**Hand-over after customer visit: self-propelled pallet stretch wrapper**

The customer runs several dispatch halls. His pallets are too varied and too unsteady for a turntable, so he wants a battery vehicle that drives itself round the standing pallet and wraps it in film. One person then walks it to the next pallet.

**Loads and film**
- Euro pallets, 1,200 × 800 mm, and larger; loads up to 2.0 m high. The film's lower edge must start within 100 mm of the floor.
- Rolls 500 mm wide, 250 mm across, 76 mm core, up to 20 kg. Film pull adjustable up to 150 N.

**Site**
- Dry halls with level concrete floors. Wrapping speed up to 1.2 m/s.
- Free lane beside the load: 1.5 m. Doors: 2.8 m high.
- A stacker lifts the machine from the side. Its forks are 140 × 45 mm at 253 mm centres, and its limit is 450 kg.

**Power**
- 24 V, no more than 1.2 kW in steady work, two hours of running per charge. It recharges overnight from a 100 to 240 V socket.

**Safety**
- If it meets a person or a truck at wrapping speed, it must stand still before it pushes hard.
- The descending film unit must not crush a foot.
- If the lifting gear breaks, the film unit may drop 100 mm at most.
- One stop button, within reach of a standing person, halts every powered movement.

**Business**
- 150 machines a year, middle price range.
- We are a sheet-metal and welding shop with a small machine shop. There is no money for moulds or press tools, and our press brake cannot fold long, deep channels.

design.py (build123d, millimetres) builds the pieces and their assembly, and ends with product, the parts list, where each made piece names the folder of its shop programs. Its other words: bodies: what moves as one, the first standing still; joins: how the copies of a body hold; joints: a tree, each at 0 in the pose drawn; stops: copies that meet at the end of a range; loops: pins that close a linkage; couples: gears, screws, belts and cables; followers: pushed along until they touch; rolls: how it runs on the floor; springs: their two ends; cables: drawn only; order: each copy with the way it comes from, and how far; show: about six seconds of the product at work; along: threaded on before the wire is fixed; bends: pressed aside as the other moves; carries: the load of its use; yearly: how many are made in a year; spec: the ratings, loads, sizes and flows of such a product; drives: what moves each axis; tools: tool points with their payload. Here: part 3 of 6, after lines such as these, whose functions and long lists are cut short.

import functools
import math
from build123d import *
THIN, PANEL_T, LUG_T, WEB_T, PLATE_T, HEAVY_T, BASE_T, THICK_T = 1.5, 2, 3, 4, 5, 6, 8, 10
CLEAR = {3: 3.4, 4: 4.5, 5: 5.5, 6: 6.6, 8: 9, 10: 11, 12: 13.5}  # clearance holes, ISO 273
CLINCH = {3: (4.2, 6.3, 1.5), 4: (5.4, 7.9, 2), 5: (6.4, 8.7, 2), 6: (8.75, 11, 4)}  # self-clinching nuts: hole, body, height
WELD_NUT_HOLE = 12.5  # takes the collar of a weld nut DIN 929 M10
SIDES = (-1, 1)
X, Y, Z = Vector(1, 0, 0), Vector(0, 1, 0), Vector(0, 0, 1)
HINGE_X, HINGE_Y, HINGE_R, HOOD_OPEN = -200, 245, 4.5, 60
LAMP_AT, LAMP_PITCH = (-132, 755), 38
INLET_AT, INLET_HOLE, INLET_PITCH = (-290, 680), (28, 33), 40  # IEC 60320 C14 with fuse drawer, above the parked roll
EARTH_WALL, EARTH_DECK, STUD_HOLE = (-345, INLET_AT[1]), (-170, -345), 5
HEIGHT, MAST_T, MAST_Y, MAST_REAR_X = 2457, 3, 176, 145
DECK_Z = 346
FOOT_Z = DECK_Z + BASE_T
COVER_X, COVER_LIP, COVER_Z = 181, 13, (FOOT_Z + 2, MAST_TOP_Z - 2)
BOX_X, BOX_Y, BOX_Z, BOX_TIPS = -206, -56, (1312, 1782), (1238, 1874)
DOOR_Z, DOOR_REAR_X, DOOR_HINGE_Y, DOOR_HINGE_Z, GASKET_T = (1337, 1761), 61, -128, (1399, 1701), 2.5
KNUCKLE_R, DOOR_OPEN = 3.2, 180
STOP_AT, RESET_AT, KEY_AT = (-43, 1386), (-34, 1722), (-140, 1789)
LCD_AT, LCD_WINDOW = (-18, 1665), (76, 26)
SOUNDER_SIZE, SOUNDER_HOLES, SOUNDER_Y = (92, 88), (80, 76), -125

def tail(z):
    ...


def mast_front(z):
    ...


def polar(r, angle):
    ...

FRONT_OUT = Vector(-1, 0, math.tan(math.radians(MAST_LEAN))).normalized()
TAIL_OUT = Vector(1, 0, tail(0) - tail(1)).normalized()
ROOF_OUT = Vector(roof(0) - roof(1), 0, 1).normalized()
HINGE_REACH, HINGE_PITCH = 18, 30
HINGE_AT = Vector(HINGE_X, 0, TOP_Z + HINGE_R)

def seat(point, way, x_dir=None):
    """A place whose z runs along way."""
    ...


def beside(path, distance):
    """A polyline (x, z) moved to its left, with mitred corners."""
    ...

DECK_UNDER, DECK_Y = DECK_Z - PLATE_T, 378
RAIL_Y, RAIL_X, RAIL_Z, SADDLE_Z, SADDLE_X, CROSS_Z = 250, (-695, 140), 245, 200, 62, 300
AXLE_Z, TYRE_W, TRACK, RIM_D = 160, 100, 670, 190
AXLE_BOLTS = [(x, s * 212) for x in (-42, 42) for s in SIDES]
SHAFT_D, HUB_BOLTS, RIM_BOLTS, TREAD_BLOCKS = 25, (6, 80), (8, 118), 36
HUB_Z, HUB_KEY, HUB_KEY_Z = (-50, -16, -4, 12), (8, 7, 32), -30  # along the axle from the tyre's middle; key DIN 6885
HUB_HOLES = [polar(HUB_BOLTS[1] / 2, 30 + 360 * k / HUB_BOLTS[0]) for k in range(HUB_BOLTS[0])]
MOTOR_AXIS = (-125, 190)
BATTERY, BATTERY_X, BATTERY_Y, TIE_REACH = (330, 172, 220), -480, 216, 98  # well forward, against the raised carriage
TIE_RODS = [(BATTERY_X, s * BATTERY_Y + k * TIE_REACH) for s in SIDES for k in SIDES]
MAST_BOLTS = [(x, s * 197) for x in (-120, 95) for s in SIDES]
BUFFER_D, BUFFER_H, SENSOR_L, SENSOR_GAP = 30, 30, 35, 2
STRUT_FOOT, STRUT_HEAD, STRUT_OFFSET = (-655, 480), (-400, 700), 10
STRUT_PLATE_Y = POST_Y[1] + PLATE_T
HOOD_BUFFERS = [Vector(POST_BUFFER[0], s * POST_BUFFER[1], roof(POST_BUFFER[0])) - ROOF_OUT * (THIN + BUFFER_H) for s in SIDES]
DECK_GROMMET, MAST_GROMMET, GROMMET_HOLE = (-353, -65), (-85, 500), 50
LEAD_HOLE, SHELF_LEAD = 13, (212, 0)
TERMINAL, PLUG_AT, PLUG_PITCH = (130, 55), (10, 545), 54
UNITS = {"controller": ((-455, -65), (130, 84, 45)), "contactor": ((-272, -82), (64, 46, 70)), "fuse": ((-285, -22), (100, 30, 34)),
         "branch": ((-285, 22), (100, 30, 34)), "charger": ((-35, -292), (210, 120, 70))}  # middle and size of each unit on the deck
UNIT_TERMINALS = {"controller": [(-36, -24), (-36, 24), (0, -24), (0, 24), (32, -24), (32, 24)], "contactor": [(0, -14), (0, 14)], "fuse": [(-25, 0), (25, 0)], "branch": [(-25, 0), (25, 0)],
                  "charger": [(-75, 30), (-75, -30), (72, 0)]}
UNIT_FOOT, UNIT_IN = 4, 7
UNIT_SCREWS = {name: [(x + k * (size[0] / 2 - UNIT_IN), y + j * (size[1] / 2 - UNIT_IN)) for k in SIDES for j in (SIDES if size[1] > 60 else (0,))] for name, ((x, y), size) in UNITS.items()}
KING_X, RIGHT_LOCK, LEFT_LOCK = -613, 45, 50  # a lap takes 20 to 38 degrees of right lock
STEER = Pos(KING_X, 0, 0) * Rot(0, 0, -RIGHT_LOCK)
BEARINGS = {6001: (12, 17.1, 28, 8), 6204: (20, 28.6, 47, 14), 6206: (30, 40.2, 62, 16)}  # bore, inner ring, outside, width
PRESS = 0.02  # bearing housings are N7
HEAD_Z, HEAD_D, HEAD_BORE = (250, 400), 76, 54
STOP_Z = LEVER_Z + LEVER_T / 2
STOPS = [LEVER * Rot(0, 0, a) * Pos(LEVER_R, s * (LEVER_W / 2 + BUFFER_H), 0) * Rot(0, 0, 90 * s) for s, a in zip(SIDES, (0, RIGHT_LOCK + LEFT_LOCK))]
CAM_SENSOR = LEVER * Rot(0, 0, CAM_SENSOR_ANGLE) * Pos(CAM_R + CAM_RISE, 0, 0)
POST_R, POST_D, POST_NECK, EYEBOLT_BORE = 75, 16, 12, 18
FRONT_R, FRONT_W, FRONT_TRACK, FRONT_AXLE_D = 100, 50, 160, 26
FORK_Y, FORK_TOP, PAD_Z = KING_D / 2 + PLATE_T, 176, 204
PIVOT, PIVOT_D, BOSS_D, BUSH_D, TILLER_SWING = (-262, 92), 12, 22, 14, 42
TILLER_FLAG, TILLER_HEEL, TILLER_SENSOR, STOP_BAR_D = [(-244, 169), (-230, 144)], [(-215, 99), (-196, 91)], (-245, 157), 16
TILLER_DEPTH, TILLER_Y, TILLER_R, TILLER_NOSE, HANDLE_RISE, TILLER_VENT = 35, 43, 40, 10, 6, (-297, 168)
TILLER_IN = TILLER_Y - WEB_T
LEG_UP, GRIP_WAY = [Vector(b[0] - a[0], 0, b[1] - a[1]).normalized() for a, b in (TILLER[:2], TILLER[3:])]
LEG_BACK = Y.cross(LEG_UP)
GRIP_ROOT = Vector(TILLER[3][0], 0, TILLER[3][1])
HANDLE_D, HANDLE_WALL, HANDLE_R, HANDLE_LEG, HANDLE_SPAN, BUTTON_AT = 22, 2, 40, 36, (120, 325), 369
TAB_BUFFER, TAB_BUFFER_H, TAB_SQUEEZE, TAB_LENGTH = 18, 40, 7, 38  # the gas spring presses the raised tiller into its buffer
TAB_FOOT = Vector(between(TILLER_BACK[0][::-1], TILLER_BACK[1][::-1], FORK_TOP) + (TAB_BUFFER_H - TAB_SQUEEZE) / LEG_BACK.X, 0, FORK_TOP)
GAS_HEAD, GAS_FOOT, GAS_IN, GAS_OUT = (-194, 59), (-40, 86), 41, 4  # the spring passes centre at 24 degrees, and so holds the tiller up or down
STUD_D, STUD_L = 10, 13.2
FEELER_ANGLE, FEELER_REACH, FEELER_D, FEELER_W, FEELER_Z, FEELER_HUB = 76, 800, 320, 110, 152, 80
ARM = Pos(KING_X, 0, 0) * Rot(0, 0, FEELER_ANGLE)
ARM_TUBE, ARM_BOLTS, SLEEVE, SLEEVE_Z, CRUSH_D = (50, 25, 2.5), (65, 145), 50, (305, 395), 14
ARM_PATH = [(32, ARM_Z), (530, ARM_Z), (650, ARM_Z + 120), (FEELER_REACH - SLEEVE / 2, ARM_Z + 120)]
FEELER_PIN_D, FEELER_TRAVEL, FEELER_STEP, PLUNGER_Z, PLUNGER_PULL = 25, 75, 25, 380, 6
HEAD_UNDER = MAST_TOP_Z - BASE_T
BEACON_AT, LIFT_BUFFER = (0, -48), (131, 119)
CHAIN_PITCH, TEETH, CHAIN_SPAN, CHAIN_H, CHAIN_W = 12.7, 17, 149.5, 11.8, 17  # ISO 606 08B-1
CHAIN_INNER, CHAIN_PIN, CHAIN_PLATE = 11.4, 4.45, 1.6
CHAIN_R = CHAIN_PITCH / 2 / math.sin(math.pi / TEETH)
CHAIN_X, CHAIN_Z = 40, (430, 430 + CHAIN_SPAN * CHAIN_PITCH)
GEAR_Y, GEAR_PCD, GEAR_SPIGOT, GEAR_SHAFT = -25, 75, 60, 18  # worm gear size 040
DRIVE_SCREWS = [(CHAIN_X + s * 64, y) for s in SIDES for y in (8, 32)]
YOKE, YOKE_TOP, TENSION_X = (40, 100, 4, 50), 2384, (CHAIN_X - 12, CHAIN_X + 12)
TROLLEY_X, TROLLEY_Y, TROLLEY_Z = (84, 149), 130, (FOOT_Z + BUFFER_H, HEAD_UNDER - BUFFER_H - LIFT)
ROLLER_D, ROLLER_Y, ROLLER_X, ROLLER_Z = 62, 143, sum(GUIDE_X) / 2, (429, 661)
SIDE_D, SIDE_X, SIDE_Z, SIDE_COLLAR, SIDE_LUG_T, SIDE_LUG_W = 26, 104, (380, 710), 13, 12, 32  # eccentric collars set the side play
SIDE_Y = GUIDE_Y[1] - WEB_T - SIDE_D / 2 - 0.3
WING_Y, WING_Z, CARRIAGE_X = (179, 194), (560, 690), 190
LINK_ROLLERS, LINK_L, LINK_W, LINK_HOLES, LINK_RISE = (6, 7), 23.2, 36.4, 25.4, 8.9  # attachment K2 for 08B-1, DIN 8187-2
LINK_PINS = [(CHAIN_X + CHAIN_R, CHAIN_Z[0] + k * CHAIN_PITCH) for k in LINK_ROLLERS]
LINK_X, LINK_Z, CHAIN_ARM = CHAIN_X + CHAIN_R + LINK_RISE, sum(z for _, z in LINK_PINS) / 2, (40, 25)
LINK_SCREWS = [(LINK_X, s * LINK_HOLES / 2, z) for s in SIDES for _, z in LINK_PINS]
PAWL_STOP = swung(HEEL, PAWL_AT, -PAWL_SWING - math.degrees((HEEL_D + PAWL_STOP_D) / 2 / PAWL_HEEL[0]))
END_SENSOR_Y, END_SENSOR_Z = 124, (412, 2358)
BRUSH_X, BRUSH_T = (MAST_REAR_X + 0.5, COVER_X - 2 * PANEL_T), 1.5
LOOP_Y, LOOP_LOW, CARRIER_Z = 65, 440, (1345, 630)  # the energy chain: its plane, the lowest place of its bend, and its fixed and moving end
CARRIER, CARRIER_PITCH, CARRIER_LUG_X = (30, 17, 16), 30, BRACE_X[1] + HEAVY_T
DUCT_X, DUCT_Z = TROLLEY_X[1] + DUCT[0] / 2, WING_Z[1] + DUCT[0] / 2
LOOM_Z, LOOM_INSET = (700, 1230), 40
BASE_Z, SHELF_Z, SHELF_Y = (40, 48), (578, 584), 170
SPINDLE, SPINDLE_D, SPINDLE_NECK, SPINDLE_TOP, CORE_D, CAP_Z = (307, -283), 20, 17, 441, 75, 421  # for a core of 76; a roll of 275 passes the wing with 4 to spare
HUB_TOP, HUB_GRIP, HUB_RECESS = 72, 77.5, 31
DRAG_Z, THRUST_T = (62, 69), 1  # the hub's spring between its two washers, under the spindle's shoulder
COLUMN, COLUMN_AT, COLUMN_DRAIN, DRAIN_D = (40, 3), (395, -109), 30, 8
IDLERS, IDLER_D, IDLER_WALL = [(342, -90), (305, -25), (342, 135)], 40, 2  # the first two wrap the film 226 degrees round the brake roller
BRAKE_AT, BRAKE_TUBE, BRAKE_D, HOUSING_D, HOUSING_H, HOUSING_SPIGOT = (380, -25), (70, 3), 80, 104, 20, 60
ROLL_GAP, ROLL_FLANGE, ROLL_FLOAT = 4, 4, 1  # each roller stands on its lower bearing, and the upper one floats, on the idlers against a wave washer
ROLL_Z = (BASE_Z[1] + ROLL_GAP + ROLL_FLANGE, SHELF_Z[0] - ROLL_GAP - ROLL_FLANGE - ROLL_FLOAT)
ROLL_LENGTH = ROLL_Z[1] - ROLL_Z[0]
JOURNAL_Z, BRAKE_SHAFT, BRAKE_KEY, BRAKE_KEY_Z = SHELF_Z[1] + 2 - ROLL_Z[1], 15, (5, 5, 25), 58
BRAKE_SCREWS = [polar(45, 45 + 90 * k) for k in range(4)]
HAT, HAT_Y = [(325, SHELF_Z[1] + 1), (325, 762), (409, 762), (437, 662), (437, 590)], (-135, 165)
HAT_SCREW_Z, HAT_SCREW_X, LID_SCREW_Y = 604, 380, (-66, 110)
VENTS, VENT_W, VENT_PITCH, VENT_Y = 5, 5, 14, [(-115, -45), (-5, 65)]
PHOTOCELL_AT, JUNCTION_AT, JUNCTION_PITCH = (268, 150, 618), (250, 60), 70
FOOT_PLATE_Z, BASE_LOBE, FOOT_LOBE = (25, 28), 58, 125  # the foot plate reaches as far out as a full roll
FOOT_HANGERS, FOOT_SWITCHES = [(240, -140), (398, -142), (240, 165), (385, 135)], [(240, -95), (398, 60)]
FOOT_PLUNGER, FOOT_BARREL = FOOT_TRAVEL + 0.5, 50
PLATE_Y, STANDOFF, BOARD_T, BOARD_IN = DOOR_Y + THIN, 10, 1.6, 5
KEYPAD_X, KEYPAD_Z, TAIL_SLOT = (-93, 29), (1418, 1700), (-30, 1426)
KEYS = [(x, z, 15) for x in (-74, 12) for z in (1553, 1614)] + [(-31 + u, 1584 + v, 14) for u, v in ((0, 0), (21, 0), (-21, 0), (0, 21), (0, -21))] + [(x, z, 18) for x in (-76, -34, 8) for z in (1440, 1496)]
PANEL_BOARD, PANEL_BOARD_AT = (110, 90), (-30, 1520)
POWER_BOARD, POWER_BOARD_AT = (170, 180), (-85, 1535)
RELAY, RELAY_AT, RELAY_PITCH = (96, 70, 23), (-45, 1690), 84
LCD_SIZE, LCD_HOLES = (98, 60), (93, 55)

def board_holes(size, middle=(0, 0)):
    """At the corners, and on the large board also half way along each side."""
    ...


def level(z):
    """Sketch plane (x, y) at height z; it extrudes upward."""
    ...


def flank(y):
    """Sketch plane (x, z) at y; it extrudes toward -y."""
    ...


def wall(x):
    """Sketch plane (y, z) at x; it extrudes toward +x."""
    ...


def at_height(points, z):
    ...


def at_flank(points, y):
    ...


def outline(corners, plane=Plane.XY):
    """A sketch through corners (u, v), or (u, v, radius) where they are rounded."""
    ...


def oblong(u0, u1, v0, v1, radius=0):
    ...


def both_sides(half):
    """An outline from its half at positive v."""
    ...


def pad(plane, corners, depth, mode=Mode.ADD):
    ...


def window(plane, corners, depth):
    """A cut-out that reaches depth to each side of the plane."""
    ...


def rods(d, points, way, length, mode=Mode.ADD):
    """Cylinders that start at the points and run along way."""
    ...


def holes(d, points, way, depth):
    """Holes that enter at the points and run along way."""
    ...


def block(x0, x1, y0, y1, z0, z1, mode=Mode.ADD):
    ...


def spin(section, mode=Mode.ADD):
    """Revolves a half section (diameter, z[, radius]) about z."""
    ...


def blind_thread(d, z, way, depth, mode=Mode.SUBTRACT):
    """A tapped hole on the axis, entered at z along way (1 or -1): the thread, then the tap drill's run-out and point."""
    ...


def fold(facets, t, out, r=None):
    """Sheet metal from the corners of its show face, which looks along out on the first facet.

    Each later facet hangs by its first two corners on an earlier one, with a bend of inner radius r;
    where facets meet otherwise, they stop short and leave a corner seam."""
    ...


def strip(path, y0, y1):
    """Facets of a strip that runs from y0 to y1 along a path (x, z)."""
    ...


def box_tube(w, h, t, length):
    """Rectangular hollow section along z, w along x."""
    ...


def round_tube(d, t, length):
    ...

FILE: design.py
def make_carriage_column():
    w, t = COLUMN
    with BuildPart() as part:
        add(box_tube(w, w, t, SHELF_Z[0] - BASE_Z[1]))
        holes(DRAIN_D, [(0, -w / 2, COLUMN_DRAIN)], Y, t)
    return part.part


def make_carriage_shelf():
    """The brake roller's journal slides in through the slot at the rear."""
    (x, y), z, x0, x1 = BRAKE_AT, SHELF_Z[0], CARRIAGE_X + PLATE_T, HAT[-1][0] - THIN
    with BuildPart() as part:
        pad(level(z), [(x0, HAT_Y[0]), (417, HAT_Y[0], 4), (417, -90, 4), (x1, -84, 4), (x1, SHELF_Y, 10), (x0, SHELF_Y)], HEAVY_T)
        block(x, x1, y - 14, y + 14, *SHELF_Z, Mode.SUBTRACT)
        for d, points in ((HOUSING_SPIGOT + 0.3, [BRAKE_AT]), (CLEAR[6], IDLERS), (LEAD_HOLE, [SHELF_LEAD]),
                          (5, [(x + u, y + v) for u, v in BRAKE_SCREWS]), (4, [(JUNCTION_AT[0], JUNCTION_AT[1] + s * JUNCTION_PITCH / 2) for s in SIDES])):
            holes(d, [(u, v, z) for u, v in points], Z, HEAVY_T)
    return part.part


def make_hat_lug():
    h = HAT_SCREW_Z - SHELF_Z[1]
    with BuildPart() as part:
        pad(level(-HEAVY_T), [(-13, -h), (13, -h), (13, 11, 6), (-13, 11, 6)], HEAVY_T)
        holes(6, [(0, 0, 0)], -Z, HEAVY_T)
    return part.part


def make_photocell_lug():
    x, y, z = PHOTOCELL_AT
    with BuildPart() as part:
        pad(flank(y), [(x - 20, SHELF_Z[1]), (x + 20, SHELF_Z[1]), (x + 20, z + 20, 15), (x - 20, z + 20, 15)], LUG_T)
        holes(18, [PHOTOCELL_AT], -Y, LUG_T)
    return part.part


def vents(plane, first):
    """Two stacks of slots, from the height first upward."""
    for (y0, y1), k in ((span, k) for span in VENT_Y for k in range(VENTS)):
        window(plane, oblong(y0, y1, first + k * VENT_PITCH, first + k * VENT_PITCH + VENT_W, 2), 3)


def make_brake_cover():
    """Front and both cheeks; the lid lies on their edges. Air for the brake's fins enters at the front and leaves through the lid."""
    inside = beside(HAT, -THIN)
    profile = [(HAT[0][0], HAT[0][1]), (HAT[0][0], inside[1][1]), *inside[2:4], (inside[4][0], HAT[0][1])]
    cheeks = [[(x, y, z) for x, z in profile] for y in HAT_Y]
    with BuildPart() as part:
        fold([cheeks[0][:2] + cheeks[1][1::-1], *cheeks], THIN, -X)
        window(wall(HAT[0][0]), [(BRAKE_AT[1] - 9, SHELF_Z[1]), (BRAKE_AT[1] + 9, SHELF_Z[1]), (BRAKE_AT[1] + 9, 642, 8), (BRAKE_AT[1] - 9, 642, 8)], 3)  # for the brake's lead
        vents(wall(HAT[0][0]), HAT_SCREW_Z)
        holes(CLEAR[6], [(HAT_SCREW_X, HAT_Y[0], HAT_SCREW_Z)], Y, HAT_Y[1] - HAT_Y[0])
    return part.part


def make_brake_lid():
    with BuildPart() as part:
        fold(strip(HAT[1:], *HAT_Y), THIN, Z)
        vents(Plane(on_flank(HAT[3], 0), x_dir=Y, z_dir=Y.cross(toward(HAT[3], HAT[2]))), 22)
        holes(CLEAR[6], [(HAT[-1][0], y, HAT_SCREW_Z) for y in LID_SCREW_Y], -X, THIN)
    return part.part


def roller_end(d, bore, bearing, through):
    """A plug that is bonded into a roller's tube and takes its bearing; z = 0 is the plate that carries the pin."""
    z0, z1, (_, _, outside, w) = ROLL_GAP, ROLL_GAP + ROLL_FLANGE, BEARINGS[bearing]
    floor = z0 + 2 + w
    with BuildPart() as part:
        spin([(outside + 1, z0), (d - 1, z0), (d, z0 + 0.5), (d, z1), (bore - 0.1, z1), (bore - 0.1, floor + 11), (bore - 2.1, floor + 12), (through, floor + 12),
              (through, floor), (outside - PRESS, floor), (outside - PRESS, z0 + 0.5)])
    return part.part


def roller_stub(bearing, collar, thread):
    (d, _, _, w), z = BEARINGS[bearing], ROLL_GAP + 2
    with BuildPart() as part:
        spin([(thread, 0), (collar, 0), (collar, z), (d - 0.01, z), (d - 0.01, z + w + 2), (d - 1, z + w + 2.5), (thread, z + w + 2.5)])  # g6, for an inner ring that stands still
    return part.part


def make_idler_tube():
    return round_tube(IDLER_D, IDLER_WALL, ROLL_LENGTH)


def make_idler_end():
    return roller_end(IDLER_D, IDLER_D - 2 * IDLER_WALL, 6001, 23)


def make_idler_pin():
    return roller_stub(6001, 16, 6)


def make_brake_tube():
    return round_tube(*BRAKE_TUBE, ROLL_LENGTH)


def make_brake_sleeve():
    return round_tube(BRAKE_D, (BRAKE_D - BRAKE_TUBE[0]) / 2 - 0.05, ROLL_LENGTH - 12)


def make_brake_roller_end():
    return roller_end(BRAKE_TUBE[0], BRAKE_TUBE[0] - 2 * BRAKE_TUBE[1], 6204, 40)


def make_brake_roller_pin():
    return roller_stub(6204, 26, 8)


def make_brake_journal():
    """The roller's top end, z = 0 at the tube's edge: the bearing's seat, then the brake's keyed shaft."""
    (d, t), (seat_d, _, _, w), z = BRAKE_TUBE, BEARINGS[6204], JOURNAL_Z
    with BuildPart() as part:
        spin([(0, -12), (d - 2 * t - 2.2, -12), (d - 2 * t - 0.2, -11), (d - 2 * t - 0.2, 0), (d - 1, 0), (d - 1, ROLL_FLANGE), (26, ROLL_FLANGE), (26, z - ROLL_FLOAT), (seat_d, z - ROLL_FLOAT), (seat_d, z + w - 0.5),
              (seat_d - 1, z + w), (BRAKE_SHAFT - 0.02, z + w), (BRAKE_SHAFT - 0.02, z + w + 49), (BRAKE_SHAFT - 2, z + w + 50), (0, z + w + 50)])
        with BuildSketch(Plane((BRAKE_SHAFT / 2 - 3, 0, BRAKE_KEY_Z), x_dir=Z, z_dir=X)):
            SlotOverall(BRAKE_KEY[2], BRAKE_KEY[0])  # keyway DIN 6885
        extrude(amount=5, mode=Mode.SUBTRACT)
    return part.part


def make_brake_housing():
    d = BEARINGS[6204][2]
    with BuildPart() as part:
        spin([(40, -4), (HOUSING_SPIGOT - 1, -4), (HOUSING_SPIGOT, -3.5), (HOUSING_SPIGOT, 0), (HOUSING_D, 0), (HOUSING_D, HOUSING_H - 0.5), (HOUSING_D - 1, HOUSING_H),
              (d + 1, HOUSING_H), (d - PRESS, HOUSING_H - 0.5), (d - PRESS, 2), (40, 2)])
        holes(CLEAR[5], [(x, y, 0) for x, y in BRAKE_SCREWS], Z, HOUSING_H)
    return part.part


def make_roll_spindle():
    z0, top, d, neck = BASE_Z[1], SPINDLE_TOP + 0.3, SPINDLE_D, SPINDLE_NECK
    with BuildPart() as part:
        spin([(0, z0), (neck - 0.6, z0), (neck, z0 + 0.3), (neck, DRAG_Z[1]), (d, DRAG_Z[1]), (d, CAP_Z), (neck, CAP_Z), (neck, top - 0.5), (neck - 1, top), (0, top)])
        blind_thread(8, z0, 1, 18)
        blind_thread(8, top, -1, 18)
    return part.part


def make_roll_hub():
    """The roll's core wedges on its taper. A spring in its recess presses it on the friction washer, so that the film keeps 15 to 21 N ahead of the brake roller, full or empty."""
    z0, z1, bore = BASE_Z[1] + 2, HUB_TOP, SPINDLE_NECK + 0.4
    with BuildPart() as part:
        spin([(bore, z0), (86, z0), (88, z0 + 1), (88, z0 + 2), (86, z0 + 3), (HUB_GRIP, z0 + 3), (CORE_D, z1 - 7), (CORE_D - 9, z1), (HUB_RECESS, z1), (HUB_RECESS, DRAG_Z[0]), (bore, DRAG_Z[0])])
    return part.part


def make_roll_cap():
    with BuildPart() as part:
        spin([(SPINDLE_NECK + 0.2, CAP_Z), (CORE_D - 2, CAP_Z), (CORE_D, CAP_Z + 1), (CORE_D, CAP_Z + 5), (50, SPINDLE_TOP - 2), (40, SPINDLE_TOP), (SPINDLE_NECK + 0.2, SPINDLE_TOP)])
    return part.part


# ---------------------------------------------------------------- circuit boards
def bare_board(size):
    with BuildPart() as part:
        with BuildSketch():
            Rectangle(*size)
            with Locations(*board_holes(size)):
                Circle(1.6, mode=Mode.SUBTRACT)
        extrude(amount=BOARD_T)
    return part.part


def make_panel_board():
    return bare_board(PANEL_BOARD)


def make_power_board():
    return bare_board(POWER_BOARD)


# ---------------------------------------------------------------- bought: fasteners and bearings
def hexagon(across, z0, z1, mode=Mode.ADD, plane=Plane.XY):
    with BuildSketch(plane.offset(z0)) as flats:
        RegularPolygon(across / 2, 6, major_radius=False)
    extrude(flats.sketch, amount=z1 - z0, mode=mode)


@functools.cache
def standard(name):
    """A standard part by its name, such as ISO4762 M8x20."""
    kind, size = name.split()
    d, length = (float(v) for v in (size.lstrip("M") + "x0").split("x")[:2])
    shank = [(0, 0), (0, -length), (d - 1, -length), (d, 0.5 - length), (d, 0)]
    spanner = {4: 7, 5: 8, 6: 10, 8: 13, 10: 16, 12: 18, 18: 27, 20: 30}.get(d)
    with BuildPart() as part:
        if kind == "ISO7380":
            across, high, key = {3: (5.7, 1.65, 2), 4: (7.6, 2.2, 2.5), 5: (9.5, 2.75, 3), 6: (10.5, 3.3, 4), 8: (14, 4.4, 5)}[d]
            spin(shank[1:] + [(across, 0), (across, 0.15 * high), (0.82 * across, 0.6 * high), (0.5 * across, high), (0, high)])
            hexagon(key, 0.35 * high, high, Mode.SUBTRACT)
        elif kind == "ISO4762":
            across, key = {4: (7, 3), 5: (8.5, 4), 6: (10, 5), 8: (13, 6)}[d]
            spin(shank[1:] + [(across, 0), (across, 0.9 * d), (0.9 * across, d), (0, d)])
            hexagon(key, 0.45 * d, d, Mode.SUBTRACT)
        elif kind == "ISO4017":
            spin(shank)
            hexagon(spanner, 0, {8: 5.3, 10: 6.4, 12: 7.5}[d])
        elif kind in ("ROD", "ISO4026"):
            spin(shank)
            if kind == "ISO4026":
                hexagon(d / 2, -d / 2, 0, Mode.SUBTRACT)
        elif kind == "STUD":
            rods(d, [(0, 0, 0)], Z, length)
        elif kind == "ISO8752":
            spin([(0.6 * d, 0), (d - 0.6, 0), (d, 0.6), (d, length - 0.6), (d - 0.6, length), (0.6 * d, length)])
        elif kind == "ISO7089":
            spin(oblong(d + 1, {20: 37}[d], 0, 3))
        elif kind == "STANDOFF":
            spin(oblong(d, CLINCH[d][0], 0, length))
        elif kind == "CLINCH":
            hole, across, high = CLINCH[d]
            spin([(d, -0.9), (hole, -0.9), (hole, 0), (across, 0), (across, high), (d, high)])
        else:
            high = d / 2 if kind == "ISO4035" else {4: 3.2, 5: 4.7, 6: 5.2, 8: 6.8, 10: 8.4, 12: 10.8}[d]
            hexagon(spanner, 0, high)
            if kind == "ISO7040":
                spin([(0, high), (0.94 * spanner, high), (0.8 * spanner, high + 0.3 * d), (0, high + 0.3 * d)])
            holes(d, [(0, 0, 0)], Z, 2 * d)
    return part.part


def turned(section):
    with BuildPart() as part:
        spin(section)
    return part.part


def ring(bore, outside, high):
    return turned(oblong(bore, outside, 0, high))


def inner_ring(number):
    """The balls are drawn as a rib that runs in the outer ring's groove"""
    bore, inner, _, w = BEARINGS[number]
    return turned([(bore, 0), (inner, 0), (inner, w / 4), (inner + 1.8, w / 4), (inner + 1.8, 3 * w / 4), (inner, 3 * w / 4), (inner, w), (bore, w)])


def outer_ring(number):
    _, inner, outside, w = BEARINGS[number]
    z0, z1 = w / 4 - 0.05, 3 * w / 4 + 0.05
    return turned([(outside, 0), (inner + 0.6, 0), (inner + 0.6, z0), (inner + 2.4, z0), (inner + 2.4, z1), (inner + 0.6, z1), (inner + 0.6, w), (outside, w)])


def make_weld_nut():
    with BuildPart() as part:
        hexagon(17, 0, 8)
        rods(WELD_NUT_HOLE - 0.1, [(0, 0, 0)], -Z, 1.15)
        holes(10, [(0, 0, 8)], -Z, 10)
    return part.part


def parallel_key(w, h, length):
    """DIN 6885 A, lying along z with its foot at x = 0."""
    with BuildPart() as part:
        with BuildSketch(Plane((0, 0, 0), x_dir=Z, z_dir=X)):
            SlotOverall(length, w)
        extrude(amount=h)
    return part.part


def make_hanger_screw():
    drop = BASE_Z[1] - FOOT_PLATE_Z[1]
    with BuildPart() as part:
        spin([(0, -11), (6, -11), (6, 0), (8, 0), (8, drop), (13, drop), (13, drop + 5.5), (0, drop + 5.5)])
        hexagon(4, drop + 2, drop + 6, Mode.SUBTRACT)
    return part.part


def make_eyebolt():
    with BuildPart() as part:
        rods(10, [(0, 0, 8)], Z, 62)
        with Locations(Rot(90, 0, 0)):
            Torus(EYEBOLT_BORE / 2 + 4, 4)
    return part.part


def make_lifting_eye():
    with BuildPart() as part:
        spin([(0, -17), (10, -17), (10, 0), (25, 0), (25, 4), (17, 9), (0, 9)])
        with Locations(Pos(0, 0, 22.7) * Rot(0, 90, 0)):
            Torus(17.5, 5)
    return part.part


def rubber_buffer(high, d=BUFFER_D, stud=(8, 8)):
    size, length = stud
    return turned([(0, -length), (size, -length), (size, 0), (d, 0), (d, high, 3), (0, high)])


def cable_clamp(bore, reach):
    """An adhesive foot on z = 0, and a band round the cables, which run along x."""
    with BuildPart() as part:
        block(-12.5, 12.5, -12.5, 12.5, 0, 2)
        block(-5, 5, -3, 3, 0, reach)
        rods(bore + 3, [(-5, 0, reach)], X, 10)
        holes(bore, [(-5, 0, reach)], X, 10)
    return part.part


def grommet(d, t):
    """For a hole d in a plate t thick, below z = 0."""
    bore, lip = (d - 8, 3) if d > 20 else (d - 6, 1)
    return turned([(bore, -t - 2), (d, -t - 2), (d + 2 * lip, -t - 0.5), (d + 2 * lip, -t), (d, -t), (d, 0), (d + 6, 0), (d + 6, 2), (bore, 2)])

def make_slot_brush():
    """Stuck inside the rear cover's lip, it closes the trolley's slot."""
    (x0, x1), z0, z1, x = BRUSH_X, WING_Z[0] - 10, DUCT_Z + 16, DUCT_X + 9
    with BuildPart() as part:  # the bristles are drawn as a strip, without those that the trolley holds aside
        pad(flank(BRUSH_T / 2), [(x0, COVER_Z[0]), (x1, COVER_Z[0]), (x1, HEAD_UNDER), (x0, HEAD_UNDER), (x0, z1), (x, z1), (x, z0), (x0, z0)], BRUSH_T)
    return part.part


def make_carrier_end():
    """An energy chain's end bracket, which grips the cable."""
    l, w, h = CARRIER
    with BuildPart() as part:
        add(lugged_case(l, w, h, CARRIER_PITCH))
        holes(8, [(-l / 2, 0, h / 2)], X, l)
    return part.part


# ---------------------------------------------------------------- bought: wheels and transaxle
def make_rear_tyre():
    r, w = AXLE_Z, TYRE_W / 2
    with BuildPart() as part:
        spin(both_sides([(RIM_D - 22, w - 12), (RIM_D, w - 12), (RIM_D, w - 6), (RIM_D + 30, w - 1, 20), (2 * r - 52, w), (2 * r - 50, w - 2), (2 * r - 4, w - 5, 12), (2 * r, 10)]))
        for s in SIDES:
            groove = outline([(r - 7, s * 2), (r + 2, s * 2), (r + 2, s * (w + 1)), (r - 22, s * (w + 1)), (r - 22, s * (w - 6)), (r - 8, s * (w - 14))], flank(2.5))
            with PolarLocations(0.001, TREAD_BLOCKS, 2.5 * s):
                add(extrude(groove, amount=5, dir=-Y, mode=Mode.PRIVATE), mode=Mode.SUBTRACT)
    return part.part


def make_rear_rim():
    w, (_, _, z, top), seat_d = TYRE_W / 2, HUB_Z, RIM_D - 22
    with BuildPart() as part:
        spin([(45.2, z), (seat_d - 14, z), (seat_d - 7, 12 - w), (seat_d - 7, 8 - w), (RIM_D, 8 - w), (RIM_D, 12 - w), (seat_d, 12 - w), (seat_d, w - 12), (RIM_D, w - 12), (RIM_D, w - 5, 2),
              (seat_d + 6, w - 5, 2), (seat_d + 2, w - 9), (seat_d - 8, w - 10, 3), (seat_d - 20, z + 4, 8), (45.2, z + 4)])
        holes(CLEAR[8], [(x, y, z) for x, y in HUB_HOLES], Z, 4)
        for k in range(RIM_BOLTS[0]):
            hexagon(13, z + 4, z + 9.5, plane=Plane((*polar(RIM_BOLTS[1] / 2, 360 * k / RIM_BOLTS[0]), 0)))
    return part.part


def idle_centre(rim, width, hub, dish):
    """A pressed wheel centre whose hub takes two 6204 bearings."""
    d, floor = BEARINGS[6204][2] - PRESS, hub / 2 - BEARINGS[6204][3]
    with BuildPart() as part:
        spin(both_sides([(40, floor), (d, floor), (d, hub / 2), (54, hub / 2), (58, dish), (rim - 28, dish), (rim - 18, width / 2), (rim, width / 2), (rim, width / 2 - 4), (rim - 12, width / 2 - 4)]))
        for k in range(5):
            hexagon(10, -dish - 5, dish + 5, plane=Plane((*polar(rim / 4 + 7, 72 * k + 50), 0)))
            with Locations(Rot(0, 0, 72 * k + 14)):
                block(28, rim / 2 - 11, -3, 3, -dish - 4, dish + 4)
    return part.part


def make_front_centre():
    return idle_centre(136, FRONT_W - 4, FRONT_W, 12)


def make_front_tyre():
    w = FRONT_W / 2
    return turned(both_sides([(124, w - 6), (136, w - 6), (136, w - 2), (146, w), (158, w), (160, w - 1.5), (2 * FRONT_R - 2, w - 1.5, 10), (2 * FRONT_R, 4)]))


def make_feeler_centre():
    return idle_centre(150, FEELER_W - 20, FEELER_HUB, 5)


def make_feeler_tyre():
    w, d = FEELER_W / 2, FEELER_D
    ribs = [c for z, a in ((33, d - 9), (20, d - 3), (7, d)) for c in ((a, z + 1.5), (a - 8, z + 1.5), (a - 8, z - 1.5), (a + 1, z - 1.5))]
    return turned(both_sides([(138, w - 14), (150, w - 14), (150, w - 10), (200, w, 40), (d - 24, w, 18), *ribs[:-1], (d, 5.5)]))


def make_transaxle_case():
    (x, z), end = MOTOR_AXIS, TRACK / 2 + HUB_Z[0] - 7
    with BuildPart() as part:
        rods(54, [(0, -end, AXLE_Z)], Y, 2 * end)
        pad(flank(0), [(80, AXLE_Z - 78, 70), (80, AXLE_Z + 82, 70), (x - 58, z + 58, 50), (x - 58, z - 62, 50)], 90)
        pad(flank(-40), [(88, AXLE_Z - 86, 78), (88, AXLE_Z + 90, 78), (x - 64, z + 66, 56), (x - 64, z - 70, 56)], 10)
        for s in SIDES:
            y = s * AXLE_BOLTS[-1][1]
            block(-58, 58, y - 20, y + 20, SADDLE_Z - 14, SADDLE_Z)
            block(-22, 22, y - 20, y + 20, AXLE_Z, SADDLE_Z)
            rods(68, [(0, s * end, AXLE_Z)], Y * -s, 24)
            rods(30.1, [(0, s * end, AXLE_Z)], Y * -s, 60, Mode.SUBTRACT)
        holes(CLEAR[10], [(x, y, SADDLE_Z) for x, y in AXLE_BOLTS], -Z, 14)
    return part.part


def make_traction_motor():
    x, z = MOTOR_AXIS
    with BuildPart() as part:
        rods(104, [(x, 0, z)], Y, 180)
        block(x - 72, x - 40, 40, 110, z - 22, z + 22)
    return part.part


def make_traction_brake():
    x, z = MOTOR_AXIS
    with BuildPart() as part:
        rods(90, [(x, 180, z)], Y, 46)
        block(x - 6, x + 6, 216, 222, z - 85, z)  # hand release
    return part.part


def make_half_shaft():
    z0, end = HUB_Z[0], HUB_Z[3] - 0.5
    with BuildPart() as part:
        spin([(0, z0 - 67), (30, z0 - 67), (30, z0), (SHAFT_D - 0.02, z0), (SHAFT_D - 0.02, end - 1), (SHAFT_D - 2, end), (0, end)])
        blind_thread(8, end, -1, 18)
        add(Pos(SHAFT_D / 2 - 4, 0, HUB_KEY_Z) * parallel_key(*HUB_KEY), mode=Mode.SUBTRACT)
    return part.part


# ---------------------------------------------------------------- bought: gas springs, plunger, hinges
def gas_eye(x, offset):
    """offset: from the spring's axis to the plate that carries the stud."""
    rods(18, [(x, 0, 0.2 - offset)], Z, STUD_L - 0.4)
    holes(STUD_D, [(x, 0, -offset)], Z, STUD_L)


def gas_tube(length, inward, outward):
    """From the foot's eye along x; length is from eye to eye as drawn, and the rod may go so far in and out from there."""
    mouth = length - inward - 10
    with BuildPart() as part:
        rods(19, [(13, 0, 0)], X, mouth - 13)
        rods(8, [(7.5, 0, 0)], X, 7)
        gas_eye(0, STRUT_OFFSET)
        rods(15, [(mouth - 8, 0, 0)], -X, inward + outward + 6, Mode.SUBTRACT)
        rods(8.1, [(mouth, 0, 0)], -X, 8, Mode.SUBTRACT)
    return part.part


def gas_rod(length, inward, outward, offset):
    piston = length - 24 - inward - outward
    with BuildPart() as part:
        rods(8, [(piston, 0, 0)], X, length - piston - 7.5)
        rods(14.9, [(piston, 0, 0)], X, 6)
        gas_eye(length, offset)
    return part.part


def make_plunger_body():
    with BuildPart() as part:
        rods(12, [(0, 0, -11)], Z, 11)
        hexagon(14, 0, 14)
        holes(6.05, [(0, 0, -11)], Z, 25)
        rods(9, [(0, 0, -4)], Z, PLUNGER_PULL + 3, Mode.SUBTRACT)
    return part.part


def make_plunger_pin():
    tip = 3.7 + (FEELER_PIN_D - SLEEVE) / 2 - 7.5
    return turned([(0, tip), (6, tip), (6, -4), (8.9, -4), (8.9, -1), (6, -1), (6, 14), (14, 14), (14, 22), (25, 26), (25, 33, 4), (0, 33)])


def make_feeler_knob():
    return turned([(0, -14), (8, -14), (8, 0), (34, 0), (34, 5), (22, 10), (22, 16), (44, 24), (44, 34, 8), (0, 34)])


def hinge_leaf(way, knuckles):
    """One half of a hood hinge; the pin runs along y."""
    with BuildPart() as part:
        pad(level(-HINGE_R), oblong(way * (HINGE_R + 0.6), way * 26, -25, 25, 1), 2)
        for y0, y1 in knuckles:
            rods(2 * HINGE_R, [(0, y0, 0)], Y, y1 - y0)
            block(way * 1, way * 6, y0, y1, -HINGE_R, 2 - HINGE_R)
        if way > 0:
            rods(4, [(0, -25, 0)], Y, 50)
        else:
            holes(4.1, [(0, -25, 0)], Y, 50)
        holes(CLEAR[4], [(way * HINGE_REACH, k * HINGE_PITCH / 2, -HINGE_R) for k in SIDES], Z, 2)
    return part.part


def door_leaf(way, knuckles):
    """One half of a door hinge; the pin runs along x."""
    with BuildPart() as part:
        pad(level(0), oblong(-20, 20, way * (KNUCKLE_R + 0.3), way * 15, 2), THIN)
        for x0, x1 in knuckles:
            rods(2 * KNUCKLE_R - 0.2, [(x0, 0, KNUCKLE_R)], X, x1 - x0)
            block(max(x0, -17), min(x1, 17), way * 0.5, way * 5, 0, THIN)
        if way > 0:
            rods(3, [(-25, 0, KNUCKLE_R)], X, 50)
        else:
            holes(3.1, [(-25, 0, KNUCKLE_R)], X, 50)
        holes(CLEAR[3], [(k * 15, way * 11, 0) for k in SIDES], Z, THIN)
    return part.part


# ---------------------------------------------------------------- bought: lift drive and film brake
def make_lift_gearbox():
    """Worm gear size 040; z is its output axis, from the mounting face."""
    with BuildPart() as part:
        pad(level(-78), oblong(-72, 50, -50, 50, 12), 74)
        rods(87, [(0, 0, -4)], Z, 4)
        rods(GEAR_SPIGOT, [(0, 0, 0)], Z, 3)
        rods(80, [(-40, -50, -41)], -Y, 10)
        rods(24.1, [(0, 0, 3)], -Z, 60, Mode.SUBTRACT)
        rods(6, [(*polar(GEAR_PCD / 2, 45 + 90 * k), 0) for k in range(4)], -Z, 12, Mode.SUBTRACT)
    return part.part


def make_lift_motor():
    with BuildPart() as part:
        rods(78, [(-40, -60, -41)], -Y, 160)
        rods(46, [(-40, -220, -41)], -Y, 22)  # encoder
        block(-94, -75, -210, -170, -58, -24)
    return part.part


def make_lift_shaft():
    shoulder_z = -GEAR_Y - CHAIN_W / 2
    with BuildPart() as part:
        spin([(0, -57), (24, -57), (24, shoulder_z), (GEAR_SHAFT - 0.02, shoulder_z), (GEAR_SHAFT - 0.02, 49), (GEAR_SHAFT - 2, 50), (0, 50)])
        add(Pos(GEAR_SHAFT / 2 - 3.5, 0, 33) * parallel_key(6, 6, 25), mode=Mode.SUBTRACT)
    return part.part


def sprocket_wheel():
    with BuildSketch(level(-3.6)) as teeth:
        Circle(CHAIN_R + 2.4)
        with PolarLocations(CHAIN_R, TEETH):
            Circle(4.4, mode=Mode.SUBTRACT)
    extrude(teeth.sketch, amount=7.2)
    rods(2 * CHAIN_R - CHAIN_H, [(0, 0, -CHAIN_W / 2)], Z, CHAIN_W)


def make_drive_sprocket():
    with BuildPart() as part:
        sprocket_wheel()
        rods(44, [(0, 0, 0)], Z, 23)
        holes(GEAR_SHAFT, [(0, 0, -CHAIN_W / 2)], Z, 32)
        block(0, GEAR_SHAFT / 2 + 2.8, -3, 3, -10, 24, Mode.SUBTRACT)
        holes(6, [(22, 0, 15)], -X, 12)
    return part.part


def make_top_sprocket():
    with BuildPart() as part:
        sprocket_wheel()
        holes(24.2, [(0, 0, -CHAIN_W / 2)], Z, CHAIN_W)
    return part.part


def make_top_sprocket_hub():
    half = YOKE[0] / 2 - YOKE[2]
    return turned(both_sides([(12.1, half), (28, half), (28, CHAIN_W / 2 + 0.1), (24, CHAIN_W / 2 + 0.1)]))


def make_lift_chain():
    span, inside, outside = CHAIN_Z[1] - CHAIN_Z[0], 3.9, CHAIN_INNER / 2 + CHAIN_PLATE
    roller = lambda k, side: (k * CHAIN_PITCH - span / 2, side * CHAIN_R, -inside)
    with BuildPart() as part:  # the link plates are drawn as two bands, with every second roller
        with BuildSketch(level(inside), level(-outside)):
            SlotCenterToCenter(span, 2 * CHAIN_R + CHAIN_H)
            SlotCenterToCenter(span, 2 * CHAIN_R - CHAIN_H, mode=Mode.SUBTRACT)
        extrude(amount=outside - inside)
        rods(8.5, [roller(k, s) for k in range(3, int(CHAIN_SPAN) - 2, 2) for s in SIDES] + [roller(LINK_ROLLERS[0], 1)], Z, 2 * inside)
        gap = LINK_Z - sum(CHAIN_Z) / 2
        for s in SIDES:
            block(gap - LINK_L / 2 - 0.5, gap + LINK_L / 2 + 0.5, 0, 2 * CHAIN_R, s * CHAIN_INNER / 2, s * CHAIN_W, Mode.SUBTRACT)  # the connecting link's place
        holes(CHAIN_PIN + 0.05, [(*roller(k, 1)[:2], -CHAIN_INNER / 2) for k in LINK_ROLLERS], Z, CHAIN_INNER)
    return part.part


def make_chain_link():
    """Closes the chain: two bent plates on two pins, which pass through the chain's end bushes."""
    x0, x1, y, t = LINK_PINS[0][0] - 5.5, LINK_X, CHAIN_INNER / 2 + 0.1, CHAIN_PLATE
    with BuildPart() as part:
        for s in SIDES:
            pad(level(LINK_Z - LINK_L / 2), [(u, s * v) for u, v in ((x0, y), (x1, y), (x1, LINK_W / 2), (x1 - t, LINK_W / 2), (x1 - t, y + t), (x0, y + t))], LINK_L)
        rods(CHAIN_PIN, at_flank(LINK_PINS, -CHAIN_W / 2), Y, CHAIN_W)
        holes(4.3, LINK_SCREWS, -X, t)
    return part.part


def make_side_roller_stud():
    with BuildPart() as part:  # the collar's 0.5 of eccentricity is left out
        spin([(0, -23), (10, -23), (10, -10), (SIDE_COLLAR, -10), (SIDE_COLLAR, 0), (17, 0), (17, 0.6), (14, 0.6), (14, 12.6), (17, 12.6), (17, 14), (0, 14)])
        hexagon(5, 9, 14, Mode.SUBTRACT)
    return part.part


def make_brake_stator():
    """Its fins, 0.13 m2, shed the film's work."""
    with BuildPart() as part:
        for x in range(-24, 25, 8):
            block(x - 1, x + 1, -95, 95, 8, 70)
        rods(70, [(0, 0, 0)], Z, 50, Mode.SUBTRACT)
        spin([(40, -4), (46.9, -4), (46.9, 0), (HOUSING_D, 0), (HOUSING_D, 6), (76, 6), (76, 46, 3), (26.2, 46), (26.2, 43), (32.2, 43), (32.2, 9), (26.2, 9), (26.2, 2), (40, 2)])
        holes(CLEAR[5], [(x, y, 0) for x, y in BRAKE_SCREWS], Z, 6)
        block(-46, -36, -7, 7, 16, 32)
    return part.part


def make_brake_rotor():
    with BuildPart() as part:
        spin([(BRAKE_SHAFT, 4), (26, 4), (26, 9.1), (32, 9.1), (32, 42.9), (26, 42.9), (26, 46), (BRAKE_SHAFT, 46)])
        block(0, BRAKE_SHAFT / 2 + 2.3, -BRAKE_KEY[0] / 2, BRAKE_KEY[0] / 2, 0, 50, Mode.SUBTRACT)
    return part.part


# ---------------------------------------------------------------- bought: electrics
def make_battery():
    l, w, h = BATTERY
    with BuildPart() as part:
        pad(level(0), oblong(-l / 2, l / 2, -w / 2, w / 2, 6), h)
        rods(20, [(k * TERMINAL[0], TERMINAL[1], h) for k in SIDES], Z, 16)
    return part.part


def deck_unit(name, fins=0):
    """A case on two mounting feet, with its terminals on top."""
    (x, y), (l, w, h) = UNITS[name]
    with BuildPart() as part:
        pad(level(0), oblong(-l / 2, l / 2, -w / 2, w / 2, 3), UNIT_FOOT)
        pad(level(0), oblong(2 * UNIT_IN - l / 2, l / 2 - 2 * UNIT_IN, -w / 2, w / 2, 4), h - 8)
        rods(13, [(u, v, h - 8) for u, v in UNIT_TERMINALS[name]], Z, 8)
        for k in range(fins):
            block(-45 + 14 * k, -42 + 14 * k, -w / 2 + 4, w / 2 - 4, h - 8, h)
        holes(CLEAR[4], [(u - x, v - y, 0) for u, v in UNIT_SCREWS[name]], Z, UNIT_FOOT)
    return part.part


def lugged_case(l, w, h, pitch):
    with BuildPart() as part:
        pad(level(0), oblong(-l / 2, l / 2, -w / 2, w / 2, 3), h)
        pad(level(0), oblong(-8, 8, -pitch / 2 - 7, pitch / 2 + 7, 4), UNIT_FOOT)
        holes(CLEAR[4], [(0, s * pitch / 2, 0) for s in SIDES], Z, UNIT_FOOT)
    return part.part


def barrel(d, length):
    """A threaded sensor; z = 0 is its sensing face."""
    return turned([(0, 0), (d - 1.5, 0), (d - 1.5, 1), (d, 1), (d, length), (0, length)])


def make_foot_switch():
    """z = 0 is the end of its thread; the plunger stands out below."""
    with BuildPart() as part:
        add(barrel(12, FOOT_BARREL))
        rods(6.1, [(0, 0, 0)], Z, 6, Mode.SUBTRACT)
        rods(8.1, [(0, 0, 6)], Z, FOOT_PLUNGER + 2, Mode.SUBTRACT)
    return part.part


def make_foot_switch_pin():
    return turned([(0, -FOOT_PLUNGER), (4, -FOOT_PLUNGER), (6, 1 - FOOT_PLUNGER), (6, 6), (8, 6), (8, 8), (0, 8)])


def panel_device(head):
    """A 22 mm device from the section of its head; the barrel lies below z = 0."""
    return turned([(0, -40), (22, -40), (22, 0), *head, (0, head[-1][1])])


def make_stop_button():
    return panel_device([(30, 0), (30, 9), (20, 11), (20, 20), (32, 22), (32, 34, 8)])


def make_charging_lamp():
    with BuildPart() as part:
        add(panel_device([(30, 0), (30, 7), (24, 8), (24, 24, 5)]))
        pad(level(0), oblong(-LAMP_PITCH / 2 - 5, LAMP_PITCH / 2 + 5, -6, 6, 5), 2)
        holes(CLEAR[3], [(s * LAMP_PITCH / 2, 0, 0) for s in SIDES], Z, 2)
    return part.part


def make_tiller_button():
    with BuildPart() as part:
        spin([(0, -25), (16, -25), (16, 0), (20, 0), (20, 8), (19, 13, 2), (0, 13)])
        pad(level(0), oblong(-15, 15, -16, 16, 4), 7)  # bezel
    return part.part


def make_key_switch():
    with BuildPart() as part:
        add(panel_device([(30, 0), (30, 10), (24, 14)]))
        with Locations(Rot(0, 0, 35)):
            block(-1.2, 1.2, -12, 12, 14, 40)
        block(-13, 13, 12, 32, 0, 2)  # legend holder
    return part.part


def make_sounder():
    w, h = SOUNDER_SIZE
    with BuildPart() as part:
        pad(level(0), oblong(-w / 2, w / 2, -h / 2, h / 2, 4), 2.5)
        pad(level(0), oblong(11 - w / 2, w / 2 - 11, 2 - h / 2, h / 2 - 2, 4), 7)
        rods(39, [(0, 0, 0)], -Z, 18)
        for s in SIDES:
            for d in (14, 24, 34):
                add(Pos(0, s * 21, 5) * ring(d - 5, d, 2), mode=Mode.SUBTRACT)
        holes(CLEAR[3], [(i * SOUNDER_HOLES[0] / 2, k * SOUNDER_HOLES[1] / 2, 0) for i in SIDES for k in SIDES], Z, 2.5)
    return part.part


def make_mains_inlet():
    w, h = INLET_HOLE
    with BuildPart() as part:
        pad(level(0), oblong(-INLET_PITCH / 2 - 5, INLET_PITCH / 2 + 5, -h / 2 - 1.5, h / 2 + 1.5, 5), 2)
        block(0.3 - w / 2, w / 2 - 0.3, 0.3 - h / 2, h / 2 - 0.3, -22, 0)
        block(-12, 12, -3, 13, -15, 2, Mode.SUBTRACT)
        block(-12, 12, -14, -6, 2, 3)  # fuse drawer
        holes(CLEAR[3], [(s * INLET_PITCH / 2, 0, 0) for s in SIDES], Z, 2)
    return part.part


def make_keypad():
    (x, z), (w, h) = LCD_AT, LCD_WINDOW
    with BuildPart() as part:
        pad(flank(PLATE_Y), oblong(*KEYPAD_X, *KEYPAD_Z, 4), 0.8)
        window(flank(PLATE_Y), oblong(x - w / 2, x + w / 2, z - h / 2, z + h / 2, 1), 2)
        for x, z, d in KEYS:
            add(seat((x, PLATE_Y - 0.8, z), -Y) * turned([(0, 0), (d, 0), (d - 4, 1.4), (0, 1.4)]))
    return part.part


def make_display():
    """z = 0 is the face of its board that lies on the standoffs; the glass looks along -z."""
    (l, w), depth = LCD_SIZE, STANDOFF - PANEL_T
    with BuildPart() as part:
        block(-l / 2, l / 2, -w / 2, w / 2, 0, BOARD_T)
        block(-48, 48, -20, 20, 0.2 - depth, 0)
        block(0.5 - LCD_WINDOW[0] / 2, LCD_WINDOW[0] / 2 - 0.5, 0.5 - LCD_WINDOW[1] / 2, LCD_WINDOW[1] / 2 - 0.5, -STANDOFF, 0)
        block(-20, 20, -28, -22, BOARD_T, 9)
        holes(3.2, [(i * LCD_HOLES[0] / 2, k * LCD_HOLES[1] / 2, 0) for i in SIDES for k in SIDES], Z, BOARD_T)
    return part.part


# ---------------------------------------------------------------- places
def on_flank(point, y):
    return Vector(point[0], y, point[1])


def toward(a, b):
    return on_flank(b, 0) - on_flank(a, 0)


REAR_WHEELS = [seat((0, s * TRACK / 2, AXLE_Z), Y * s, Z) for s in SIDES]
FRONT_WHEELS = [STEER * seat((0, s * FRONT_TRACK / 2, FRONT_R), Y * s, X) for s in SIDES]
FEELER = ARM * Pos(FEELER_REACH, 0, 0)
FEELER_WHEEL = FEELER * Pos(0, 0, FEELER_Z)
PLUNGER = FEELER * seat((SLEEVE / 2, 0, PLUNGER_Z), X)
ARM_SEATS = [ARM * seat(on_flank(a, 0), toward(a, b), toward(a, b).cross(Y)) for a, b in zip(ARM_PATH, ARM_PATH[1:])]
KING_BEARINGS = [Pos(KING_X, 0, z) for z in (HEAD_Z[0], HEAD_Z[1] - BEARINGS[6206][3])]
GAS_SPRING = STEER * seat(on_flank(GAS_FOOT, -FORK_Y - STRUT_OFFSET), -Y, toward(GAS_FOOT, GAS_HEAD))
STRUT = seat(on_flank(STRUT_FOOT, STRUT_PLATE_Y + STRUT_OFFSET), Y, toward(STRUT_FOOT, STRUT_HEAD))
STUDS = [STEER * seat(on_flank(GAS_FOOT, -FORK_Y), -Y), STEER * seat(on_flank(GAS_HEAD, -TILLER_IN), Y), *[seat(on_flank(p, STRUT_PLATE_Y), Y) for p in (STRUT_FOOT, STRUT_HEAD)]]
HOOD_HINGES = [Pos(HINGE_AT + Y * s * HINGE_Y) for s in SIDES]
DOOR_HINGES = [seat((BOX_X, DOOR_HINGE_Y, z), -X, Z) for z in DOOR_HINGE_Z]
GEARBOX = seat((CHAIN_X, GEAR_Y, CHAIN_Z[0]), Y, X)
SPROCKETS = [seat((CHAIN_X, 0, z), Y, X) for z in CHAIN_Z]
ROLLER_PINS = [seat((ROLLER_X, s * TROLLEY_Y, z), Y * s) for s in SIDES for z in ROLLER_Z]
ROLLERS = [p * Pos(0, 0, ROLLER_Y - TROLLEY_Y) for p in ROLLER_PINS]
SIDE_ROLLERS = [seat((SIDE_X, s * SIDE_Y, z), X, Y * s) for s in SIDES for z in SIDE_Z]
IDLER_PINS = [seat((x, y, z), way) for x, y in IDLERS for z, way in ((BASE_Z[1], Z), (SHELF_Z[0], -Z))]
IDLER_ENDS = [p * Pos(0, 0, ROLL_FLOAT * (k % 2)) for k, p in enumerate(IDLER_PINS)]
BRAKE_FOOT, JOURNAL, HOUSING = [Pos(*BRAKE_AT, z) for z in (BASE_Z[1], ROLL_Z[1], SHELF_Z[1])]
BRAKE = HOUSING * Pos(0, 0, HOUSING_H)
HAT_LUGS = [seat((HAT_SCREW_X, y - s * THIN, HAT_SCREW_Z), Y * s, X * -s) for s, y in zip(SIDES, HAT_Y)] + [seat((HAT[-1][0] - THIN, y, HAT_SCREW_Z), X, Y) for y in LID_SCREW_Y]
PLUG = seat((mast_front(PLUG_AT[1]), *PLUG_AT), FRONT_OUT, FRONT_OUT.cross(Y))
JUNCTION = Pos(*JUNCTION_AT, SHELF_Z[1])
BATTERIES = [Pos(BATTERY_X, s * BATTERY_Y, DECK_Z) * Rot(0, 0, 90 + 90 * s) for s in SIDES]
# 6204: front wheels 1 to 4, feeler 5 and 6, trolley 7 to 10, brake roller 11 and 12
BEARING_SEATS = ([w * Rot(a, 0, 0) * Pos(0, 0, hub / 2 - BEARINGS[6204][3]) for w, hub in ((FRONT_WHEELS[0], FRONT_W), (FRONT_WHEELS[1], FRONT_W), (FEELER_WHEEL, FEELER_HUB)) for a in (0, 180)]
                 + ROLLERS + [BRAKE_FOOT * Pos(0, 0, ROLL_GAP + 2), JOURNAL * Pos(0, 0, JOURNAL_Z)])
# buffers: steering 1 and 2, hood 3 and 4, lift 5 to 8
BUFFERS = [*[p * seat((0, 0, STOP_Z), -X) for p in STOPS], *[seat(p, ROOF_OUT) for p in HOOD_BUFFERS],
           *[seat((LIFT_BUFFER[0], s * LIFT_BUFFER[1], z), way) for z, way in ((FOOT_Z, Z), (HEAD_UNDER, -Z)) for s in SIDES]]
TILLER_BUFFER = STEER * seat(TAB_FOOT + LEG_UP * TAB_BUFFER, -LEG_BACK)
# by their faces: the tiller's sensor 1 and the lift's ends 2 and 3; the steering angle; the foot switches
SENSORS = [STEER * seat(on_flank(TILLER_SENSOR, SENSOR_GAP - TILLER_IN), Y), *[seat((TROLLEY_X[0] - SENSOR_GAP, END_SENSOR_Y, z), -X) for z in END_SENSOR_Z]]
ANGLE_SENSOR, FOOT_STOPS = CAM_SENSOR * seat((0, 0, STOP_Z), X), [Pos(x, y, FOOT_PLATE_Z[1] + FOOT_PLUNGER) for x, y in FOOT_SWITCHES]
# the wall's stud and the deck's, by their flush heads
EARTH_STUDS = [seat((tail(EARTH_WALL[1]), *EARTH_WALL), -TAIL_OUT), Pos(*EARTH_DECK, DECK_UNDER)]
FRONT_UP = Y.cross(FRONT_OUT)
LOOM_CLAMPS = [seat(Vector(mast_front(z), MAST_GROMMET[0], z) - FRONT_OUT * MAST_T, -FRONT_OUT, FRONT_UP) for z in LOOM_Z]
CARRIER_ENDS = [seat((x, LOOP_Y, z), way, Z) for x, z, way in zip((CARRIER_LUG_X, TROLLEY_X[1]), CARRIER_Z, (X, -X))]
PAWL_STOPS = [seat(on_flank(PAWL_STOP, s * (TROLLEY_Y - BASE_T)), Y * s) for s in SIDES]
SAFETY_RELAY = seat(on_flank(RELAY_AT, BOX_Y - THIN), -Y, X)
# 22 mm devices with the sheet that they stand in: stop, reset, key
DEVICES = [(seat(on_flank(STOP_AT, PLATE_Y), -Y), PANEL_T), (seat(on_flank(RESET_AT, PLATE_Y), -Y), PANEL_T), (seat(on_flank(KEY_AT, -MAST_Y), -Y, X), THIN)]
TILLER_BUTTONS = [STEER * seat(GRIP_ROOT + GRIP_WAY * BUTTON_AT + Y * s * TILLER_Y, Y * s, GRIP_WAY) for s in SIDES]
# wide washers: the tiller's pin 1 and 2, the brake's cover 3 to 6
WIDE_WASHERS = [STEER * seat(on_flank(PIVOT, s * TILLER_Y), Y * s) for s in SIDES] + [p * Pos(0, 0, THIN) for p in HAT_LUGS]
END_WASHERS = [w * Pos(0, 0, FRONT_W / 2) for w in FRONT_WHEELS] + [FEELER_WHEEL * seat((0, 0, -FEELER_HUB / 2), -Z), Pos(*SPINDLE, SPINDLE_TOP + 0.3)] + [p * Pos(0, 0, BEARINGS[6204][3]) for p in ROLLERS]


def seats(points, way, lift=0):
    """Places on a face that looks along way, lift above the points."""
    return [seat(Vector(p) + Vector(way) * lift, way) for p in points]


def behind(place, depth):
    return place * seat((0, 0, -depth), -Z)


WELD_NUTS = seats(at_height(AXLE_BOLTS, SADDLE_Z + PLATE_T), Z) + seats(at_height(MAST_BOLTS + DRIVE_SCREWS, DECK_UNDER), -Z) + seats(at_height(TIE_RODS, DECK_Z), Z)
# Threads that turn or shake and have no locking nut are set with medium threadlocker; it is not listed among the joins
FIXINGS = {
    "Axle bolt": ("ISO4017 M10x30", seats(at_height(AXLE_BOLTS, SADDLE_Z - 14), -Z)),
    "Mast bolt": ("ISO4017 M10x25", seats(at_height(MAST_BOLTS, FOOT_Z), Z)),
    "Hub bolt": ("ISO4017 M8x16", [w * Pos(x, y, HUB_Z[2] + 4) for w in REAR_WHEELS for x, y in HUB_HOLES]),
    "End screw": ("ISO7380 M8x16", [w * Pos(0, 0, HUB_Z[3] + 3) for w in REAR_WHEELS] + [p * Pos(0, 0, 2) for p in END_WASHERS]),
    "Base screw": ("ISO7380 M8x20", seats(at_height([SPINDLE, BRAKE_AT], BASE_Z[0]), -Z)),
    "Hanger nut": ("ISO7040 M6", seats(at_height(FOOT_HANGERS, FOOT_PLATE_Z[0]), -Z)),
